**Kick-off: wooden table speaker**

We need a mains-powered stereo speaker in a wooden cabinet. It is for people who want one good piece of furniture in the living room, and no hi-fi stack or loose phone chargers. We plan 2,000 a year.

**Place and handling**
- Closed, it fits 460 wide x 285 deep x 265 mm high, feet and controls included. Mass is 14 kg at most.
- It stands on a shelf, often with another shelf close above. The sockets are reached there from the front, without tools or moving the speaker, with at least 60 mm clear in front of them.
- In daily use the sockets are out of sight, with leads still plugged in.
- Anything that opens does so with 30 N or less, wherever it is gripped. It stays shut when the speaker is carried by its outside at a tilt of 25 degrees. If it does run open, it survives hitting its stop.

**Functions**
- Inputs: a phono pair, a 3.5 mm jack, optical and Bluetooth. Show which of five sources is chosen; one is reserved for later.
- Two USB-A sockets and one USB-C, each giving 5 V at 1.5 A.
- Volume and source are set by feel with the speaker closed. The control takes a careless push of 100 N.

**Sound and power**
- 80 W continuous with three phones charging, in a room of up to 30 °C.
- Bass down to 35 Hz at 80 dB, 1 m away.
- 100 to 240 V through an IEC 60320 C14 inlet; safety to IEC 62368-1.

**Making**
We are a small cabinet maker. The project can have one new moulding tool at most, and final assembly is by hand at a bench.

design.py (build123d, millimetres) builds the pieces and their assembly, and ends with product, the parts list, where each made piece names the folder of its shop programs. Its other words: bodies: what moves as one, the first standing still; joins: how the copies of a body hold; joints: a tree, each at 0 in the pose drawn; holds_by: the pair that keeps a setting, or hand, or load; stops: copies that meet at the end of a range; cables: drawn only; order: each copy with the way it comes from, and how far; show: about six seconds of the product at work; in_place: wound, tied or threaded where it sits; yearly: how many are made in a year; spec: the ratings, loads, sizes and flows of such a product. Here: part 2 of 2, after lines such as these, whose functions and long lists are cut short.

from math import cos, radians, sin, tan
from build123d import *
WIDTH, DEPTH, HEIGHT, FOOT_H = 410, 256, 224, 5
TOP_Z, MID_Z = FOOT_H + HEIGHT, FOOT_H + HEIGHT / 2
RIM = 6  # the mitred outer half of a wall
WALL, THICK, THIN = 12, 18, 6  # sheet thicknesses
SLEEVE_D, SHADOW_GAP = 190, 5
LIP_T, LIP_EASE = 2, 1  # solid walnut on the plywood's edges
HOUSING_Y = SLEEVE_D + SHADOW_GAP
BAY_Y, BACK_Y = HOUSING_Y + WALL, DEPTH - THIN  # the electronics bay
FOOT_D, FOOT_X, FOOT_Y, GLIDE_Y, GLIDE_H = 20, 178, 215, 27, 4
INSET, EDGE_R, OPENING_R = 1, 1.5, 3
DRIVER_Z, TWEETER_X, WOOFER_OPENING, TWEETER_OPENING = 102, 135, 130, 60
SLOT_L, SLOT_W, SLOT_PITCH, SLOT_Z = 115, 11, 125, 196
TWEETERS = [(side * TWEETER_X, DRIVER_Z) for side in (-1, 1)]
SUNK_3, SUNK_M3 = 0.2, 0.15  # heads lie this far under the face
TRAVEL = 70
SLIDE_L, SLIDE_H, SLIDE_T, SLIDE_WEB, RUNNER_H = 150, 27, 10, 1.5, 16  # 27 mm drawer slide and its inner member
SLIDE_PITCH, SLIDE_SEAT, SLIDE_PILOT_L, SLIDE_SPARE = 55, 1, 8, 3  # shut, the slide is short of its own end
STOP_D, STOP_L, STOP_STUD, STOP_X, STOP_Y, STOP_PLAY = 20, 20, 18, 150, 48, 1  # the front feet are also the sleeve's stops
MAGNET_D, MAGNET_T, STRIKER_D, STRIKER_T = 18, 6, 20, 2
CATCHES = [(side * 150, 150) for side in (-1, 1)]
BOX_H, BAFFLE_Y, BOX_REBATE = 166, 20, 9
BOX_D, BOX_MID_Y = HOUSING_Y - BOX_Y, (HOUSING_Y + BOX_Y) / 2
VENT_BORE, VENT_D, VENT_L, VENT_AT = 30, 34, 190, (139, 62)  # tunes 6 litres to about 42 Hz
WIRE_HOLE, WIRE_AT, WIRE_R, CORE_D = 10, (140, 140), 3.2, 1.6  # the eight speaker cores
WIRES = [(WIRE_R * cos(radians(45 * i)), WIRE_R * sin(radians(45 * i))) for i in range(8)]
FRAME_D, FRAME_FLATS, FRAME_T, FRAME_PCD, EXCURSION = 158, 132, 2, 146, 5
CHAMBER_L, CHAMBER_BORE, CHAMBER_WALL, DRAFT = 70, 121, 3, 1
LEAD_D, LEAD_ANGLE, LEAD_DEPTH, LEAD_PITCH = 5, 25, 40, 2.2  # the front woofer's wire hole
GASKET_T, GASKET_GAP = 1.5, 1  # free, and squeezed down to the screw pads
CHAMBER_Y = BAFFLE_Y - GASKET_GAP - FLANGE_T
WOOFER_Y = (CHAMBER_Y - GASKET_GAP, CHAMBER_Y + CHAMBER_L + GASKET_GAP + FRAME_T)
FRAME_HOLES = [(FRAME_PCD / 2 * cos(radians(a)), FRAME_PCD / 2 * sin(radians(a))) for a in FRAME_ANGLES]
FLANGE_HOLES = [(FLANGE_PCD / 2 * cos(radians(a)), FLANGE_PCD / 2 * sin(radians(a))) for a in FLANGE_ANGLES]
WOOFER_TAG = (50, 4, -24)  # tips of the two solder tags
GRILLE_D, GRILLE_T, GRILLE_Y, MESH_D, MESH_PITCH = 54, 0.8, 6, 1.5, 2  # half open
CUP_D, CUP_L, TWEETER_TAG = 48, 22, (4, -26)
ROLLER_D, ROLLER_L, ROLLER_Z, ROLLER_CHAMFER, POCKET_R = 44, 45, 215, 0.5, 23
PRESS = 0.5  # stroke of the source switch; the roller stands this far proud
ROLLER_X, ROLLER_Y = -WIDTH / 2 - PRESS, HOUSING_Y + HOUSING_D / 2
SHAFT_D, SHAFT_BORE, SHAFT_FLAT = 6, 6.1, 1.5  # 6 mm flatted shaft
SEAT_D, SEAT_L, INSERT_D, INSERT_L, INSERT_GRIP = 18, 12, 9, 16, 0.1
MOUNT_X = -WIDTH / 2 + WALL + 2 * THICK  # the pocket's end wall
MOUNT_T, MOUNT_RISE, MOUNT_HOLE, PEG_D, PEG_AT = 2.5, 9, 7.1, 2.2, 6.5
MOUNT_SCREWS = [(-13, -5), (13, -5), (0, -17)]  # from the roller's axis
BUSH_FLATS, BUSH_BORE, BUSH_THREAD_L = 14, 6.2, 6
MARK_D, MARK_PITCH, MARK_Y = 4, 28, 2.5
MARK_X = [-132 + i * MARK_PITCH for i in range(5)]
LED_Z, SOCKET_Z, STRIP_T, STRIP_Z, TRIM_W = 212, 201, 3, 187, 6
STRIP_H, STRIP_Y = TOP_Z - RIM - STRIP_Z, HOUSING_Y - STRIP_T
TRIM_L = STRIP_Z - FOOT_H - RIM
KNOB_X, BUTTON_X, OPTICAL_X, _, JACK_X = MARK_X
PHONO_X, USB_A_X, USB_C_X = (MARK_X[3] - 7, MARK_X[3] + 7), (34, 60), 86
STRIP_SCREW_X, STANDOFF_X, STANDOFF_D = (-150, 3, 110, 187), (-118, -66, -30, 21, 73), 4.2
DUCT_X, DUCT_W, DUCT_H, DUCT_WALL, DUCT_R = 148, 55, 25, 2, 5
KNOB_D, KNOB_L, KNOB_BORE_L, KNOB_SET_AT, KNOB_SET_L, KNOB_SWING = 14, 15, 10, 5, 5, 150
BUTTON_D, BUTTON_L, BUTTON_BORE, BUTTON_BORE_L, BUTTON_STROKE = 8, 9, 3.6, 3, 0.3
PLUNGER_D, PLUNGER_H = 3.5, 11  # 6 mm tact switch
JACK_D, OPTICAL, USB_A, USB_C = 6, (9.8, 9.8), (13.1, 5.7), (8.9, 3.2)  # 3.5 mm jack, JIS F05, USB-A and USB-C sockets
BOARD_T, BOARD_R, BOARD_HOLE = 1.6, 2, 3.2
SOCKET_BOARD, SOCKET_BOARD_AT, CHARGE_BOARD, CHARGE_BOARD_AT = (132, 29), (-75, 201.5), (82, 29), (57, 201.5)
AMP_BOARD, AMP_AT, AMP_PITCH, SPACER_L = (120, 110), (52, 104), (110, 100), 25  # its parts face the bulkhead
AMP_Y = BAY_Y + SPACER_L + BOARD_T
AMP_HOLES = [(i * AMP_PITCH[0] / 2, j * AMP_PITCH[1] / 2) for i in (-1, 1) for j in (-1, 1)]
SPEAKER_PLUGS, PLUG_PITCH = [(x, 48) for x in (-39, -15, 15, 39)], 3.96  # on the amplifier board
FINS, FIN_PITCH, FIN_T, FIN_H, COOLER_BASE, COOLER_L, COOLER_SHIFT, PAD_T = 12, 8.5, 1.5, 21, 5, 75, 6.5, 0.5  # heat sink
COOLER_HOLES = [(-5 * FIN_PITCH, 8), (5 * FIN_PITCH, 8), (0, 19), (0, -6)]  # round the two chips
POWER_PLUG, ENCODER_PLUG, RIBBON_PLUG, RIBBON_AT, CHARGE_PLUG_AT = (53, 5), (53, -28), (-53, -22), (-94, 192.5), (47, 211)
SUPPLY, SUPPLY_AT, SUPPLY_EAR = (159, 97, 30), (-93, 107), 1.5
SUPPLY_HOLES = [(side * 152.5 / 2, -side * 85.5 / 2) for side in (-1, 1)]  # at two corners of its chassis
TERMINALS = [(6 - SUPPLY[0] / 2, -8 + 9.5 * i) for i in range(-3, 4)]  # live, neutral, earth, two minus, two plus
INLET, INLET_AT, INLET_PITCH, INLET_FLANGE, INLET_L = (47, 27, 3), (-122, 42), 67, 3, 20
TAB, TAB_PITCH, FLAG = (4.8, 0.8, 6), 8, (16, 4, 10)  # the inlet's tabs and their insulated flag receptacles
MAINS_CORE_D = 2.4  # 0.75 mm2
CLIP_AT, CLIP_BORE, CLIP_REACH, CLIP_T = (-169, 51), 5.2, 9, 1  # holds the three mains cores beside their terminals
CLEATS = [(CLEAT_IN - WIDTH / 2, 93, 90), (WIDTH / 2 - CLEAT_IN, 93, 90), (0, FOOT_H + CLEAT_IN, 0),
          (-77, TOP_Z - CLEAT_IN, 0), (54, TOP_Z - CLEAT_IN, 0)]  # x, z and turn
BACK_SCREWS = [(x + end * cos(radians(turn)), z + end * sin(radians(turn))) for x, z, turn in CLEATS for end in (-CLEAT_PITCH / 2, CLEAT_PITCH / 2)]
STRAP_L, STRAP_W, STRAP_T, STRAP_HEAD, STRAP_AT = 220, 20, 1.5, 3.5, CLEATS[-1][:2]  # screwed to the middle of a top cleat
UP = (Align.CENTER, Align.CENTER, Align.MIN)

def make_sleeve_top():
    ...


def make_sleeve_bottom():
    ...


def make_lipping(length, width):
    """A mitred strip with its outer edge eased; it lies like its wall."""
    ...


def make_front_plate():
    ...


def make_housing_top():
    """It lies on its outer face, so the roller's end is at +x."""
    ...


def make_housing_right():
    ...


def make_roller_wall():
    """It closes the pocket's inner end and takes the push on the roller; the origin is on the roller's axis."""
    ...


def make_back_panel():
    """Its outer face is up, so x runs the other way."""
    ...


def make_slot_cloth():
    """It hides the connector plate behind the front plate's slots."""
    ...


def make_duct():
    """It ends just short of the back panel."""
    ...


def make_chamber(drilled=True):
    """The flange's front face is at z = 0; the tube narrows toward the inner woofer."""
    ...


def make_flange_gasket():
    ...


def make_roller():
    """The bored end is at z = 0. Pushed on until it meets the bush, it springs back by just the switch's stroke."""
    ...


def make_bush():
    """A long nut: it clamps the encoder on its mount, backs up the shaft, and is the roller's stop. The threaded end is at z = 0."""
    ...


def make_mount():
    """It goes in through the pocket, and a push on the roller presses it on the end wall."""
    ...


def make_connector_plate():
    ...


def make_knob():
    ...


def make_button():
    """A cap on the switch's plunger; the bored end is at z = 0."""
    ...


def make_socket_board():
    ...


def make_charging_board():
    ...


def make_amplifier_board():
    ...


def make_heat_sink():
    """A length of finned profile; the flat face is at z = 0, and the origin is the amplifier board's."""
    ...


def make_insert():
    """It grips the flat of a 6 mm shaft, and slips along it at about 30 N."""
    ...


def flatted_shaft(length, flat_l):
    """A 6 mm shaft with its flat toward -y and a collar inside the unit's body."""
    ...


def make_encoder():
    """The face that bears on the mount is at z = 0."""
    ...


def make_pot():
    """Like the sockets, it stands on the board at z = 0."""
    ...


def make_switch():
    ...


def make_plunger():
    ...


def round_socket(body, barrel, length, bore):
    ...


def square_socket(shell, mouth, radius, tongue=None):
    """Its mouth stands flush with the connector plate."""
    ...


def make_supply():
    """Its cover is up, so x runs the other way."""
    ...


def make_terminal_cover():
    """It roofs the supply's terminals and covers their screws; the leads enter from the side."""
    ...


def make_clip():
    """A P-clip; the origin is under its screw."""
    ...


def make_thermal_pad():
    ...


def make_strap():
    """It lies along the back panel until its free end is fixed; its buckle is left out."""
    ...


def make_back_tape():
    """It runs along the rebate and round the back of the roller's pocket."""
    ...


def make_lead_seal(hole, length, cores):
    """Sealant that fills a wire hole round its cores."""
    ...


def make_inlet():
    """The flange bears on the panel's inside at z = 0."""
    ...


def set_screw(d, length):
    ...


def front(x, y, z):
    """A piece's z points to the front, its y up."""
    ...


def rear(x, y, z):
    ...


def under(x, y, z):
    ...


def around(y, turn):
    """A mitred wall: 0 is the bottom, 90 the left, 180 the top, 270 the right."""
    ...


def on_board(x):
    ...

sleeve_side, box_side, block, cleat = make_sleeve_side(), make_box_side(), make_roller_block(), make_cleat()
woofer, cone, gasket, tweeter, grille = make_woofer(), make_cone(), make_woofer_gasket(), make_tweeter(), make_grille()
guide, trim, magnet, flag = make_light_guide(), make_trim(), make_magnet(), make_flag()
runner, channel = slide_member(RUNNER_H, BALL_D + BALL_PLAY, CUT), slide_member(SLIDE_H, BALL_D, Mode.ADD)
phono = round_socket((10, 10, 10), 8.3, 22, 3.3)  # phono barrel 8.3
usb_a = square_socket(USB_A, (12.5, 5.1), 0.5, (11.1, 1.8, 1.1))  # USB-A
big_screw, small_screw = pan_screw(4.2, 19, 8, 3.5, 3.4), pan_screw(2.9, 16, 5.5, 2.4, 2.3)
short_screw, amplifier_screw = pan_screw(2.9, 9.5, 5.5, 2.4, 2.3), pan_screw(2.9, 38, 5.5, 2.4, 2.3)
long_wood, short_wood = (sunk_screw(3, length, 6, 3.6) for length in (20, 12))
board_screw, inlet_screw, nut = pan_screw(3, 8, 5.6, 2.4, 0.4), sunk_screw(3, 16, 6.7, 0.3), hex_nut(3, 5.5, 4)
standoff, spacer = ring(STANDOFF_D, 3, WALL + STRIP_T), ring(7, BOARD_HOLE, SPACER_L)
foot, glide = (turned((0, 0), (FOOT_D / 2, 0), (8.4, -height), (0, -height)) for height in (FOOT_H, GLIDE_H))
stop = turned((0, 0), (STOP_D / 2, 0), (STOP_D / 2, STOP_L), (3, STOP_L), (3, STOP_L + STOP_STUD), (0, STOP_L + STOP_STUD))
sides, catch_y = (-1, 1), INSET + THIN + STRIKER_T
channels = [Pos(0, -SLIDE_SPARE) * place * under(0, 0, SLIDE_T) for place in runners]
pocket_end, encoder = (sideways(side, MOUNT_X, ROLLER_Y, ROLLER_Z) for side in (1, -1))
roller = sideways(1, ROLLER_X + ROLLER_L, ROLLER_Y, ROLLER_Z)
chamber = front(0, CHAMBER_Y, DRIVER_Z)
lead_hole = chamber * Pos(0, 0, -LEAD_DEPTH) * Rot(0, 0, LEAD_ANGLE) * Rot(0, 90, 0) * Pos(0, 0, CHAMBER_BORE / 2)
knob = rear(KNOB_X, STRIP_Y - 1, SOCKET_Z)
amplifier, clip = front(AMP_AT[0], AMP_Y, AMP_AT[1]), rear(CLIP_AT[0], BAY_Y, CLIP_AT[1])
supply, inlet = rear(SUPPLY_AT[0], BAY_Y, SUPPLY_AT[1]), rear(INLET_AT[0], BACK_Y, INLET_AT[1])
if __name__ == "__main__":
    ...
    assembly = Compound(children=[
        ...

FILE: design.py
        around(HOUSING_Y, 180) * make_housing_top(),  # Housing top-1
        around(HOUSING_Y, 270) * make_housing_right(),  # Housing right-1
        *[pocket_end * Pos(0, 0, -i * THICK) * block for i in (2, 1)],  # Roller block
        pocket_end * make_roller_wall(),  # Roller wall-1
        *[rear(x, BACK_Y, z) * Rot(0, 0, turn) * cleat for x, z, turn in CLEATS],  # Cleat

        rear(DUCT_X, HOUSING_Y, SOCKET_Z) * make_duct(),  # Cable duct-1
        *[Pos(x, HOUSING_Y + MARK_Y, TOP_Z) * guide for x in MARK_X],  # Light guide
        chamber * make_chamber(),  # Pressure chamber-1
        lead_hole * make_lead_seal(LEAD_D, CHAMBER_WALL + 2, [(s * LEAD_PITCH / 2, 0) for s in sides]),  # Chamber seal-1
        front(WIRE_AT[0], BAY_Y, WIRE_AT[1]) * make_lead_seal(WIRE_HOLE, THICK, WIRES),  # Box seal-1
        *[front(0, y, DRIVER_Z) * woofer for y in WOOFER_Y],  # Woofer
        *[front(0, y, DRIVER_Z) * cone for y in WOOFER_Y],  # Woofer cone
        *[front(0, y, DRIVER_Z) * gasket for y in (CHAMBER_Y - GASKET_GAP / 2, CHAMBER_Y + CHAMBER_L + GASKET_GAP / 2)],  # Woofer gasket
        front(0, BAFFLE_Y - GASKET_GAP / 2, DRIVER_Z) * make_flange_gasket(),  # Flange gasket-1
        *[front(x, WOOFER_Y[0] - FRAME_T, DRIVER_Z + z) * big_screw for x, z in FRAME_HOLES],  # Front woofer screw
        *[rear(x, WOOFER_Y[1], DRIVER_Z + z) * big_screw for x, z in FRAME_HOLES],  # Inner woofer screw
        *[front(x, CHAMBER_Y, DRIVER_Z + z) * big_screw for x, z in FLANGE_HOLES],  # Flange screw
        *[front(x, BAFFLE_Y, z) * tweeter for x, z in TWEETERS],  # Tweeter
        *[front(x, GRILLE_Y + GRILLE_T, z) * grille for x, z in TWEETERS],  # Grille
        encoder * make_mount(),  # Encoder mount-1
        *[encoder * Pos(x, y, MOUNT_T - SUNK_3) * short_wood for x, y in MOUNT_SCREWS],  # Mount screw
        encoder * make_encoder(),  # Encoder-1
        encoder * flatted_shaft(30, 12),  # Encoder shaft-1
        encoder * under(0, 0, MOUNT_T) * make_bush(),  # Roller bush-1
        roller * make_roller(),  # Roller-1
        roller * Pos(0, 0, -SEAT_L) * Rot(0, 180, 0) * make_insert(),  # Roller insert-1
        front(0, HOUSING_Y, SOCKET_Z) * make_connector_plate(),  # Connector plate-1
        *[front(x, STRIP_Y + SUNK_3, SOCKET_Z) * short_wood for x in STRIP_SCREW_X],  # Plate screw
        *[front(s * (WIDTH / 2 - RIM - TRIM_W / 2), HOUSING_Y, STRIP_Z - TRIM_L / 2) * trim for s in sides],  # Trim
        *[rear(x, STRIP_Y, SOCKET_Z) * standoff for x in STANDOFF_X],  # Standoff
        front(SOCKET_BOARD_AT[0], BAY_Y + BOARD_T, SOCKET_BOARD_AT[1]) * make_socket_board(),  # Socket board-1
        front(CHARGE_BOARD_AT[0], BAY_Y + BOARD_T, CHARGE_BOARD_AT[1]) * make_charging_board(),  # Charging board-1
        *[rear(x, BAY_Y + BOARD_T, SOCKET_Z) * board_screw for x in STANDOFF_X],  # Board screw
        *[on_board(x) * phono for x in PHONO_X],  # Phono socket
        on_board(JACK_X) * round_socket((9, 10, 10), JACK_D, WALL + STRIP_T + 1, 3.6),  # Jack socket-1
        on_board(OPTICAL_X) * square_socket(OPTICAL, (6.1, 5.7), 0.5),  # Optical socket-1
        *[on_board(x) * usb_a for x in USB_A_X],  # USB-A socket
        on_board(USB_C_X) * square_socket(USB_C, (8.3, 2.6), 1.5, (6.7, 0.7, 0)),  # USB-C socket-1
        on_board(KNOB_X) * make_pot(),  # Bass pot-1
        on_board(KNOB_X) * Pos(0, 0, 5) * Rot(0, 0, 180) * flatted_shaft(20, 9),  # Pot shaft-1
        knob * make_knob(),  # Bass knob-1
        knob * rear(0, SHAFT_FLAT + KNOB_SET_L, -KNOB_SET_AT) * set_screw(3, KNOB_SET_L),  # Knob set screw-1
        on_board(BUTTON_X) * make_switch(),  # Pairing switch-1
        on_board(BUTTON_X) * make_plunger(),  # Switch plunger-1
        rear(BUTTON_X, BAY_Y - PLUNGER_H + BUTTON_BORE_L, SOCKET_Z) * make_button(),  # Button-1
        amplifier * make_amplifier_board(),  # Amplifier board-1
        amplifier * make_thermal_pad(),  # Thermal pad-1

        amplifier * Pos(0, 0, -PAD_T) * make_heat_sink(),  # Heat sink-1
        *[amplifier * Pos(x, y, BOARD_T) * board_screw for x, y in COOLER_HOLES],  # Sink screw
        *[amplifier * Pos(x, y, BOARD_T) * spacer for x, y in AMP_HOLES],  # Spacer
        *[amplifier * under(x, y, 0) * amplifier_screw for x, y in AMP_HOLES],  # Amplifier screw
        supply * make_supply(),  # Power supply-1
        supply * make_terminal_cover(),  # Terminal cover-1
        *[supply * Pos(-x, y, SUPPLY_EAR) * small_screw for x, y in SUPPLY_HOLES],  # Supply screw
        clip * make_clip(),  # Mains clip-1
        clip * Pos(0, 0, 2 * CLIP_T) * short_screw,  # Clip screw-1
        front(0, BACK_Y - GASKET_GAP / 2, MID_Z) * make_back_tape(),  # Back tape-1
        rear(0, BACK_Y, 0) * make_back_panel(),  # Back panel-1

        *[rear(x, DEPTH - SUNK_3, z) * long_wood for x, z in BACK_SCREWS],  # Back screw
        rear(STRAP_AT[0] - STRAP_L / 2, DEPTH, STRAP_AT[1]) * make_strap(),  # Strap-1
        rear(STRAP_AT[0], DEPTH + STRAP_T, STRAP_AT[1]) * big_screw,  # Strap screw-1
        inlet * make_inlet(),  # Mains inlet-1
        *[inlet * Pos(s * INLET_PITCH / 2, 0, THIN - SUNK_M3) * inlet_screw for s in sides],  # Inlet screw
        *[inlet * under(s * INLET_PITCH / 2, 0, -INLET_FLANGE) * nut for s in sides],  # Inlet nut
        *[inlet * Pos(0, i * TAB_PITCH, -INLET_L) * flag for i in (-1, 0, 1)],  # Flag receptacle
        around(LIP_T, 0) * make_sleeve_bottom(),  # Sleeve bottom-1
        *[around(LIP_T, turn) * sleeve_side for turn in (90, 270)],  # Sleeve side
        around(LIP_T, 180) * make_sleeve_top(),  # Sleeve top-1
        *[around(0, turn) * make_lipping(WIDTH, RIM) for turn in (0, 180)],  # Long front lipping
        *[around(0, turn) * make_lipping(HEIGHT, RIM) for turn in (90, 270)],  # Short front lipping
        *[around(SLEEVE_D, turn) * Rot(0, 0, 180) * make_lipping(WIDTH, WALL) for turn in (0, 180)],  # Long rear lipping
        *[around(SLEEVE_D, turn) * Rot(0, 0, 180) * make_lipping(HEIGHT, WALL) for turn in (90, 270)],  # Short rear lipping
        front(0, INSET + THIN, 0) * make_front_plate(),  # Front plate-1
        rear(0, INSET + THIN, SLOT_Z) * make_slot_cloth(),  # Slot cloth-1
        *[front(x, catch_y, z) * Cylinder(STRIKER_D / 2, STRIKER_T, align=UP) for x, z in CATCHES],  # Striker
        *[place * channel for place in channels],  # Slide channel
        *[place * Pos(i * SLIDE_PITCH, 0, SLIDE_WEB) * short_screw for place in channels for i in (-1, 0, 1)],  # Channel screw
        *[Pos(s * STOP_X, STOP_Y, 0) * stop for s in sides],  # Stop buffer
        *[Pos(s * FOOT_X, GLIDE_Y, FOOT_H) * glide for s in sides],  # Glide
        *[Pos(s * FOOT_X, FOOT_Y, FOOT_H) * foot for s in sides],  # Foot
    ])


def copies(name, count):
    return [f"{name}-{i + 1}" for i in range(count)]


def made(name, material, finish, **more):
    return name, {"folder": name.lower().replace(" ", "_"), "material": material, "finish": finish, **more}


def bought(name, what, material=None, finish=None, **more):
    return name, {"bought": what, **({"material": material, "finish": finish} if material else {}), **more}


def joined(kind, piece, *others):
    return [[piece, other, kind] for other in others]


def put(way, travel, *names):
    return {"put": list(names), "from": way, "travel": travel}


def cable(d, colour, *points):
    """A lead on the frame; each point is a place and the way the lead runs there."""
    return {"d": d, "finish": f"{colour} plastic", "through": [["frame", list(at), way] for at, way in points]}


def on_amplifier(x, y, height):
    return AMP_AT[0] + x, AMP_Y - BOARD_T - height, AMP_AT[1] + y


LEFT, RIGHT, FORE, AFT, BELOW, ABOVE = [-1, 0, 0], [1, 0, 0], [0, -1, 0], [0, 1, 0], [0, 0, -1], [0, 0, 1]


def speaker_lead(channel, pole):
    """One core from the amplifier through the bulkhead to a driver: front woofer, inner woofer, left and right tweeter."""
    plug, core = SPEAKER_PLUGS[channel], 2 * channel + (pole > 0)
    x, z = WIRE_AT[0] + WIRES[core][0], WIRE_AT[1] + WIRES[core][1]
    start = [(on_amplifier(plug[0] + pole * (1 if channel % 2 else -1) * PLUG_PITCH / 2, plug[1], 0), FORE),
             (on_amplifier(plug[0] + 14, plug[1] - 6 - 2 * core, 19), RIGHT),
             ((x, BAY_Y + 2, z), FORE), ((x, BAY_Y - THICK - 8, z), FORE)]
    tag = [(WOOFER_TAG[0], y - WOOFER_TAG[2], DRIVER_Z + pole * WOOFER_TAG[1]) for y in WOOFER_Y]
    inward = [-cos(radians(LEAD_ANGLE)), 0, -sin(radians(LEAD_ANGLE))]
    hole = [(-r * inward[0], CHAMBER_Y + LEAD_DEPTH + pole * LEAD_PITCH / 2, DRIVER_Z - r * inward[2]) for r in (75, 59)]
    tweeter = [(side * TWEETER_X + pole * TWEETER_TAG[0], BAFFLE_Y - TWEETER_TAG[1], DRIVER_Z) for side in (-1, 1)]
    ends = [[(hole[0], inward), (hole[1], inward), (tag[0], FORE)], [(tag[1], LEFT)],
            [((0, 160 + pole, 160), LEFT), (tweeter[0], FORE)], [(tweeter[1], FORE)]]
    return cable(CORE_D, "red" if pole > 0 else "black", *start, *ends[channel])


def supply_terminal(i):
    return SUPPLY_AT[0] - SUPPLY[0] / 2, BAY_Y + 9, SUPPLY_AT[1] + TERMINALS[i][1]


def mains_lead(i, colour):
    """From its tab, out of the flag receptacle and through the clip, to its terminal."""
    tab = [(INLET_AT[0] - k, BACK_Y - INLET_L - TAB[2] + 1, INLET_AT[1] + (1 - i) * TAB_PITCH) for k in (TAB[0] / 2, FLAG[0])]
    x, y = CLIP_AT[0] - CLIP_REACH + 1.4 * cos(radians(120 * i)), BAY_Y + CLIP_T + CLIP_BORE / 2 + 1.4 * sin(radians(120 * i))
    return cable(MAINS_CORE_D, colour, *[(at, LEFT) for at in tab], ((-162, BAY_Y + 8, 38 - 3 * i), LEFT),
                 *[((x, y, CLIP_AT[1] + k), ABOVE) for k in (-6, 6)], (supply_terminal(i), RIGHT))


def dc_lead(d, terminal, *end):
    """From a 24 V terminal, over the supply's cover, to a board."""
    x, y, z = at = supply_terminal(terminal)
    return cable(d, "red" if terminal > 4 else "black", (at, LEFT), ((x - 6, y + 7, z), AFT),
                 *[((x + k, BACK_Y - 8, z), RIGHT) for k in (14, SUPPLY[0] - 6)], ((x + SUPPLY[0] + 3, AMP_Y, z), FORE), *end)


def amplifier_lead(pole):
    x, y = POWER_PLUG[0], POWER_PLUG[1] + pole * PLUG_PITCH / 2
    return dc_lead(MAINS_CORE_D, 5 + pole, *[(on_amplifier(u, y, 20), RIGHT) for u in (-45, x - 10)], (on_amplifier(x, y, 0), AFT))


def charging_lead(pole):
    """0.33 mm2, the largest core that the contacts of its JST XH plug take."""
    x, z = CHARGE_PLUG_AT[0] + pole * 1.25, CHARGE_PLUG_AT[1]
    return dc_lead(CORE_D, 4 + pole, ((-10, BAY_Y + 14 + 2 * pole, 150), ABOVE), ((x, BAY_Y + 18, z - 14), ABOVE), ((x, BAY_Y + BOARD_T, z), FORE))


def encoder_lead(i):
    pin, (x, y) = (MOUNT_X + 10, ROLLER_Y + 2.5 * i, ROLLER_Z - 5), ENCODER_PLUG
    return cable(1.2, "grey", (pin, RIGHT), *[((u, BAY_Y + 6, 172 + 1.3 * i), RIGHT) for u in (-115, 60)],
                 (on_amplifier(x - 14 + 1.3 * i, 20, 23), BELOW), (on_amplifier(x, y + 2.5 * i, 0), AFT))


BLACK, BRASS = "#1c1c1e paint", "brass"
WOOFER, ENCODER = "5 inch woofer 8 ohm 50 W", "11 mm rotary encoder, 24 detents, with push switch"
POT, SWITCH = "9 mm potentiometer 10k with centre detent", "tact switch 6 x 6 x 11"
TWEETER, VENT = "25 mm silk dome tweeter 8 ohm 50 W, with mesh grille", "bass reflex port 30 x 190, flared to 50, with push-on inner flare"
SLIDE = "ball-bearing drawer slide 27 x 10 x 150, 15 kg a pair, with release lever"
M7, M6 = {"d": 7, "pitch": 0.75, "from": [0, 0, 0]}, {"d": 6, "pitch": 1}
LIPPINGS = [f"{length} {edge} lipping" for edge in ("front", "rear") for length in ("Long", "Short")]
SLEEVE = ["Sleeve bottom-1", "Sleeve top-1", *copies("Sleeve side", 2)]
BOX = ["Box bottom-1", "Box top-1", *copies("Box side", 2)]
HOUSING = ["Housing bottom-1", "Housing top-1", "Housing left-1", "Housing right-1"]
SOCKETS, USB = [*copies("Phono socket", 2), "Jack socket-1", "Optical socket-1"], [*copies("USB-A socket", 2), "USB-C socket-1"]

product = {
    "name": "Walnut table speaker with sliding sleeve",
    "yearly": 2000,
    "pieces": dict([
        # The plywood is bought veneered in walnut
        *[made(name, "plywood", "walnut") for name in ("Sleeve top", "Sleeve bottom", "Sleeve side")],
        *[made(name, "walnut", "walnut") for name in LIPPINGS],
        *[made(name, "MDF", BLACK) for name in ("Front plate", "Housing top", "Housing bottom", "Housing left", "Housing right",
                                                "Roller block", "Bulkhead", "Back panel", "Baffle")],
        *[made(name, "MDF", "MDF") for name in ("Box top", "Box bottom", "Box side")],
        made("Cleat", "beech", "beech"),
        made("Roller wall", "plywood", BLACK),
        made("Box cloth", "fabric", "#29292c fabric"),
        made("Slot cloth", "fabric", "#29292c fabric"),
        made("Wadding", "felt", "white felt"),
        made("Cable duct", "PVC", "black plastic"),
        made("Light guide", "acrylic", "clear"),
        made("Pressure chamber", "ABS", "black plastic"),
        made("Woofer gasket", "foam", "black foam"),
        made("Flange gasket", "foam", "black foam"),
        made("Encoder mount", "mild steel S235", "zinc steel"),
        made("Roller bush", "brass C360", "brass", threads=[{**M7, "male": False, "to": [0, 0, -BUSH_THREAD_L]}]),
        made("Heat sink", "aluminium 6063-T6", "black anodised aluminium"),
        # Anodised and dyed the colour of brass
        *[made(name, "aluminium 6061-T6", BRASS) for name in ("Roller", "Bass knob", "Button", "Trim")],
        made("Connector plate", "aluminium 5052-H32", BRASS),
        *[made(name, "FR4", "green plastic") for name in ("Socket board", "Charging board", "Amplifier board")],
        bought("Woofer", WOOFER, "steel", "black rubber", grams=1500),
        bought("Woofer cone", WOOFER, "paper", "#222225 plastic", grams=15),
        bought("Tweeter", TWEETER, "ABS", "black plastic", grams=110),
        bought("Grille", TWEETER, "steel", "black paint", grams=8),
        bought("Bass vent", VENT, "ABS", "black plastic", grams=55),
        bought("Vent flare", VENT, "ABS", "black plastic", grams=10),
        bought("Runner", SLIDE, "steel", "zinc steel", grams=45),
        bought("Slide channel", SLIDE, "steel", "zinc steel", grams=75),
        bought("Catch magnet", "rubber-coated pot magnet 18 x 6, countersunk, 23 N", "rubber", "black rubber", grams=7),
        bought("Striker", "self-adhesive steel counter disc 20 x 2", "steel", "zinc steel", grams=5),
        bought("Stop buffer", "rubber buffer 20 x 20 with steel stud M6 x 18", "rubber", "black rubber", grams=15,
               threads=[{**M6, "male": True, "from": [0, 0, STOP_L], "to": [0, 0, STOP_L + STOP_STUD]}]),
        bought("Stop nut", "pronged T-nut M6 x 9", "steel", "zinc steel", grams=4, threads=[{**M6, "male": False, "from": [0, 0, -9], "to": [0, 0, 1.5]}]),
        bought("Encoder", ENCODER, "zinc", "zinc steel", grams=5, threads=[{**M7, "male": True, "to": [0, 0, 7]}]),
        bought("Encoder shaft", ENCODER, "aluminium", "aluminium", grams=3),
        bought("Roller insert", "push-on knob insert 9 x 16 for a 6 mm flatted shaft, with spring", "PA6", "black plastic", grams=1),
        bought("Bass pot", POT, "PBT-GF30", "green plastic", grams=4),
        bought("Pot shaft", POT, "aluminium", "aluminium", grams=2),
        bought("Pairing switch", SWITCH, "PBT-GF30", "black plastic", grams=0.3),
        bought("Switch plunger", SWITCH, "PBT-GF30", "black plastic", grams=0.1),
        bought("Phono socket", "phono socket, upright, for boards", "brass", "gold", grams=4),
        bought("Jack socket", "3.5 mm stereo jack socket, upright, for boards", "PBT-GF30", "black plastic", grams=2),
        bought("Optical socket", "JIS F05 optical receiver 3.3 V, upright", "PBT-GF30", "black plastic", grams=2),
        bought("USB-A socket", "USB-A socket, upright, for boards", "steel", "nickel", grams=2),
        bought("USB-C socket", "USB-C socket, upright, for boards", "steel", "nickel", grams=1),
        bought("Power supply", "enclosed power supply 100-240 V to 24 V 150 W", "aluminium", "aluminium", grams=520),
        bought("Mains inlet", "IEC 60320 C14 inlet with switch and fuse T3.15A 250 V", "PA6-GF30 V0", "black plastic", grams=30),
        bought("Terminal cover", "clip-on cover for a 7-way terminal strip", "PC V0", "clear", grams=3),
        bought("Flag receptacle", "insulated locking flag receptacle 4.8", "PA6", "red plastic", grams=1),
        bought("Mains clip", "nylon P-clip 5", "PA6", "white plastic", grams=0.5),
        bought("Thermal pad", "insulating thermal pad 95 x 75 x 0.5, 3 W/mK", "silicone", "grey rubber", grams=10),
        bought("Back tape", "self-adhesive foam tape 5 x 1.5, 1.2 m", "foam", "black foam", grams=1),
        *[bought(f"{name} seal", f"polyurethane sealant, {ml} ml", "rubber", "black rubber") for name, ml in (("Box", 1.2), ("Chamber", 0.1))],
        bought("Spacer", "nylon spacer 3.2 x 7 x 25", "PA6", "white plastic", grams=0.9),
        bought("Catch spacer", "nylon spacer 3.2 x 12 x 5", "PA6", "black plastic", grams=0.6),
        # The glides run 1 clear of the table, and catch the open sleeve if a hand leans on it
        bought("Glide", "self-adhesive glide 20 x 4, a rubber pad with a PTFE face", "rubber", "black plastic", grams=1.5),
        bought("Strap", "nylon anti-tip strap 20 wide with buckle and eyelets, and a screw and plug for the wall", "PA6", "black plastic", grams=15),
        bought("Foot", "FOOT 20x5"),
        bought("Standoff", "STANDOFF M3x15"),
        *[bought(f"{name} screw", "TAPPING 4.2x19") for name in ("Front woofer", "Inner woofer", "Flange", "Strap")],
        *[bought(f"{name} screw", "TAPPING 2.9x16") for name in ("Runner", "Supply")],
        *[bought(f"{name} screw", "TAPPING 2.9x9.5") for name in ("Channel", "Clip")],
        bought("Amplifier screw", "TAPPING 2.9x38"),
        *[bought(f"{name} screw", "WOOD 3x20") for name in ("Catch", "Back")],
        *[bought(f"{name} screw", "WOOD 3x12") for name in ("Plate", "Mount")],
        *[bought(f"{name} screw", "ISO7045 M3x8") for name in ("Board", "Sink")],
        bought("Inlet screw", "ISO10642 M3x16"),
        bought("Inlet nut", "ISO10511 M3"),
        # The set screw, the roller's bush and the M3 screws go in with thread locker, which has no join of its own
        bought("Knob set screw", "ISO4026 M3x5"),
    ]),
    "bodies": {
        "frame": ["Bulkhead-1"],
        "sleeve": [*SLEEVE, "Front plate-1", "Slot cloth-1", *copies("Channel screw", 6),
                   *[copy for name in (*LIPPINGS, "Striker", "Slide channel", "Glide") for copy in copies(name, 2)]],
        "roller": ["Roller-1", "Encoder shaft-1", "Roller insert-1"],
        "knob": ["Bass knob-1", "Pot shaft-1", "Knob set screw-1"],
        "button": ["Button-1", "Switch plunger-1"],
        "front cone": ["Woofer cone-1"],
        "inner cone": ["Woofer cone-2"],
    },
    "joins": [  # wood is glued on bare faces
        *[join for wall in SLEEVE[:2] for join in joined("glue", wall, *SLEEVE[2:])],
        *[join for wall in BOX[:2] for join in joined("glue", wall, *BOX[2:])],
        *[join for wall in HOUSING[:2] for join in joined("glue", wall, *HOUSING[2:])],
        *[[wall, lipping, "glue"] for long, short in (LIPPINGS[:2], LIPPINGS[2:]) for wall, lipping in zip(SLEEVE, copies(long, 2) + copies(short, 2))],
        *joined("glue", "Front plate-1", *SLEEVE, "Slot cloth-1", *copies("Striker", 2)),
        *joined("glue", "Baffle-1", *BOX, *copies("Tweeter", 2)),
        *joined("glue", "Bulkhead-1", *BOX, *HOUSING, "Wadding-1", "Bass vent-1", "Cable duct-1", *copies("Trim", 2)),
        *joined("glue", "Box cloth-1", *BOX),
        *joined("glue", "Housing left-1", "Roller block-1", "Cleat-1"),
        *joined("glue", "Housing right-1", "Cleat-2"),
        *joined("glue", "Roller block-1", "Roller block-2"),
        *joined("glue", "Roller wall-1", "Roller block-2", "Bulkhead-1", "Housing top-1"),
        *joined("glue", "Housing top-1", *copies("Roller block", 2), *copies("Light guide", 5), "Cleat-4", "Cleat-5"),
        *joined("glue", "Sleeve bottom-1", *copies("Glide", 2)),
        *joined("glue", "Housing bottom-1", *copies("Foot", 2), "Cleat-3", "Back tape-1"),
        *joined("glue", "Bass vent-1", "Vent flare-1"),
        *joined("glue", "Box seal-1", "Bulkhead-1"),
        *joined("glue", "Chamber seal-1", "Pressure chamber-1"),
        *joined("glue", "Button-1", "Switch plunger-1"),
        *joined("press", "Connector plate-1", *copies("Standoff", 5)),  # clinched; their flush heads are left out
        *joined("press", "Box bottom-1", *copies("Stop nut", 2)),  # their prongs are left out
        *joined("press", "Roller insert-1", "Roller-1", "Encoder shaft-1"),
        *joined("press", "Mains inlet-1", *copies("Flag receptacle", 3)),
        *joined("clamp", "Terminal cover-1", "Power supply-1"),
        *joined("solder", "Charging board-1", *USB),
        *joined("solder", "Socket board-1", *SOCKETS, "Bass pot-1", "Pairing switch-1"),  # by pins that are left out
    ],
    "joints": [
        {"name": "open", "type": "slide", "on": "frame", "moves": "sleeve", "at": [0, BOX_MID_Y, MID_Z], "axis": FORE, "range": [0, TRAVEL],
         "holds_by": ["Catch magnet-1", "Striker-1"]},
        # Detents, return springs, stops and suspensions of the other joints are inside the bought units
        {"name": "volume", "type": "turn-slide", "on": "frame", "moves": "roller", "at": [MOUNT_X, ROLLER_Y, ROLLER_Z], "axis": RIGHT,
         "range": [0, PRESS]},
        {"name": "bass", "type": "hinge", "on": "frame", "moves": "knob", "at": [KNOB_X, HOUSING_Y, SOCKET_Z], "axis": AFT,
         "range": [-KNOB_SWING, KNOB_SWING]},
        {"name": "pair", "type": "slide", "on": "frame", "moves": "button", "at": [BUTTON_X, HOUSING_Y, SOCKET_Z], "axis": AFT,
         "range": [0, BUTTON_STROKE]},
        *[{"name": f"{which} stroke", "type": "slide", "on": "frame", "moves": f"{which} cone", "at": [0, y, DRIVER_Z], "axis": FORE,
           "range": [-EXCURSION, EXCURSION]} for which, y in zip(("front", "inner"), WOOFER_Y)],
    ],
    "stops": [{"joint": "open", "at": 0, "between": ["Striker-1", "Catch magnet-1"]},
              {"joint": "open", "at": TRAVEL, "between": ["Sleeve bottom-1", "Stop buffer-1"]},
              {"joint": "volume.slide", "at": PRESS, "between": ["Roller-1", "Roller bush-1"]}],
    "cables": [  # plugs, the drivers' push-on tabs and the slack for service are left out
        *[speaker_lead(channel, pole) for channel in range(4) for pole in (-1, 1)],
        *[mains_lead(i, colour) for i, colour in enumerate(("brown", "blue", "green"))],
        *[lead(pole) for lead in (amplifier_lead, charging_lead) for pole in (-1, 1)],
        cable(5, "grey", ((RIBBON_AT[0], BAY_Y + BOARD_T, RIBBON_AT[1]), AFT), ((-50, BAY_Y + 22, 176), RIGHT),
              (on_amplifier(-42, 40, 15), BELOW), (on_amplifier(*RIBBON_PLUG, 0), AFT)),
        *[encoder_lead(i) for i in range(-2, 3)],
    ],
    "order": [
        {"put": ["Bulkhead-1"]},
        put(FORE, 30, "Wadding-1"),
        put(FORE, 30, *copies("Box side", 2)),
        put(BELOW, 30, "Box bottom-1"),
        put(ABOVE, 160, *copies("Stop nut", 2)),
        put(ABOVE, 60, "Box top-1"),
        put(FORE, 30, "Baffle-1"),
        put(BELOW, 30, "Housing bottom-1"),
        put(LEFT, 30, "Housing left-1"),
        put(RIGHT, 30, "Housing right-1"),
        put(ABOVE, 70, "Roller block-1"),

        put(ABOVE, 70, "Roller block-2"),
        put(ABOVE, 70, "Roller wall-1"),
        put(ABOVE, 30, "Housing top-1"),
        put(AFT, 40, *copies("Cleat", 5)),
        put(FORE, 200, "Box cloth-1"),
        put(LEFT, 30, "Runner-1"), put(LEFT, 30, *copies("Runner screw", 6)[:3]),
        put(RIGHT, 30, "Runner-2"), put(RIGHT, 30, *copies("Runner screw", 6)[3:]),
        *[put(FORE, 30, *copies(f"Catch {name}", 2)) for name in ("spacer", "magnet", "screw")],
        put(AFT, 200, "Bass vent-1", "Cable duct-1"),
        {"put": ["Vent flare-1"], "path": [[0, -10, 0], [-VENT_AT[0], 0, DRIVER_Z - VENT_AT[1]], [0, -80, 0]]},
        put(FORE, 50, *copies("Tweeter", 2), *copies("Grille", 2)),
        {"put": ["Box seal-1"], "in_place": "poured"},  # once the drivers' cores are drawn through, by way of the woofer's opening
        {"group": "woofer module", "steps": [
            {"put": ["Pressure chamber-1"]},
            {"put": ["Chamber seal-1"], "in_place": "poured"},  # once its two cores are threaded
            put(FORE, 20, "Woofer gasket-1"), put(FORE, 70, "Woofer-1", "Woofer cone-1"), put(FORE, 30, *copies("Front woofer screw", 6)),
            put(AFT, 20, "Woofer gasket-2"), put(AFT, 30, "Woofer-2", "Woofer cone-2"), put(AFT, 70, *copies("Inner woofer screw", 6))]},
        put(FORE, 20, "Flange gasket-1"),
        put(FORE, 160, "@woofer module"),
        put(FORE, 30, *copies("Flange screw", 6)),
        {"group": "encoder", "steps": [
            {"put": ["Encoder mount-1"]}, put(RIGHT, 40, "Encoder-1", "Encoder shaft-1"), put(LEFT, 40, "Roller bush-1")]},
        put(LEFT, 70, "@encoder"),
        put(LEFT, 70, *copies("Mount screw", 3)),
        {"group": "roller", "steps": [{"put": ["Roller-1"]}, put(RIGHT, 40, "Roller insert-1")]},
        put(LEFT, 60, "@roller"),
        {"group": "sockets", "steps": [
            {"put": ["Socket board-1"]},
            put(FORE, 20, *SOCKETS), put(FORE, 20, "Bass pot-1", "Pot shaft-1"), put(FORE, 20, "Pairing switch-1", "Switch plunger-1"),
            put(FORE, 20, "Button-1")]},
        {"group": "charger", "steps": [{"put": ["Charging board-1"]}, put(FORE, 20, *USB)]},
        {"group": "connector plate", "steps": [
            {"put": ["Connector plate-1"]},
            put(FORE, 20, *copies("Standoff", 5)), put(AFT, 40, "@sockets"), put(AFT, 40, "@charger"), put(AFT, 20, *copies("Board screw", 5)),
            put(FORE, 30, "Bass knob-1"), put(ABOVE, 30, "Knob set screw-1")]},
        put(FORE, 220, "@connector plate"),
        put(FORE, 30, *copies("Plate screw", 4)),
        put(ABOVE, 30, *copies("Light guide", 5)),
        put(LEFT, 30, "Trim-1"), put(RIGHT, 30, "Trim-2"),
        put(AFT, 60, "Power supply-1", *copies("Spacer", 4)),
        {"group": "amplifier", "steps": [
            {"put": ["Heat sink-1"]},
            put(FORE, 20, "Thermal pad-1"), put(FORE, 20, "Amplifier board-1"), put(FORE, 30, *copies("Sink screw", 4))]},
        put(AFT, 60, "@amplifier"),  # with its leads plugged in
        put(AFT, 60, *copies("Supply screw", 2), *copies("Amplifier screw", 4)),
        put(AFT, 60, "Terminal cover-1"),
        {"put": ["Mains clip-1"], "path": [[0, 8, -4], [20, 0, 0], [0, 60, 0]]},
        put(AFT, 60, "Clip screw-1"),
        put(AFT, 20, "Back tape-1"),
        {"group": "back", "steps": [
            {"put": ["Back panel-1"]},
            put(FORE, 20, "Mains inlet-1"), put(AFT, 20, *copies("Inlet screw", 2)), put(FORE, 30, *copies("Inlet nut", 2)),
            put(FORE, 20, *copies("Flag receptacle", 3))]},

        put(AFT, 50, "@back"),
        put(AFT, 30, *copies("Back screw", 10)),
        put(AFT, 30, "Strap-1"),
        put(AFT, 30, "Strap screw-1"),
        {"group": "sleeve", "steps": [
            {"put": ["Sleeve bottom-1"]},
            put(ABOVE, 30, *copies("Sleeve side", 2)), put(ABOVE, 30, "Sleeve top-1"),
            *[put(FORE if "front" in name else AFT, 20, *copies(name, 2)) for name in LIPPINGS],
            put(FORE, 20, "Front plate-1"), put(AFT, 200, "Slot cloth-1"), put(AFT, 200, *copies("Striker", 2)),
            put(RIGHT, 30, "Slide channel-1"), put(RIGHT, 30, *copies("Channel screw", 6)[:3]),
            put(LEFT, 30, "Slide channel-2"), put(LEFT, 30, *copies("Channel screw", 6)[3:])]},
        put(FORE, 200, "@sleeve"),
        put(BELOW, 50, *copies("Stop buffer", 2)),
        put(BELOW, 20, *copies("Glide", 2), *copies("Foot", 2)),
    ],
    "show": [
        {"move": {"volume.slide": PRESS}, "seconds": 0.3},
        {"light": True, "move": {"volume.slide": 0}, "seconds": 0.3},
        {"move": {"volume.turn": 270}, "seconds": 1},
        *[{"move": {"front stroke": way * EXCURSION, "inner stroke": way * EXCURSION}, "seconds": 0.2} for way in (1, -1, 1, -1, 1, 0)],
        {"move": {"open": TRAVEL}, "seconds": 1.2},
        {"move": {"bass": 120, "pair": BUTTON_STROKE}, "seconds": 0.7},
        {"move": {"bass": 0, "pair": 0}, "seconds": 0.5},
        {"move": {"open": 0}, "seconds": 1.2},
    ],
    "spec": {"size": [WIDTH, DEPTH + STRAP_T + STRAP_HEAD, ROLLER_Z + ROLLER_D / 2], "grams": 12000, "volts": 230, "watts": 150,
             "loads": [{"on": "Roller-1", "newtons": 100, "way": RIGHT}, {"joint": "open", "newtons": 200},
                       {"on": "Stop nut-1", "newtons": 700, "way": FORE}]},  # the cabinet running out, if it is tipped past the magnets' hold
}
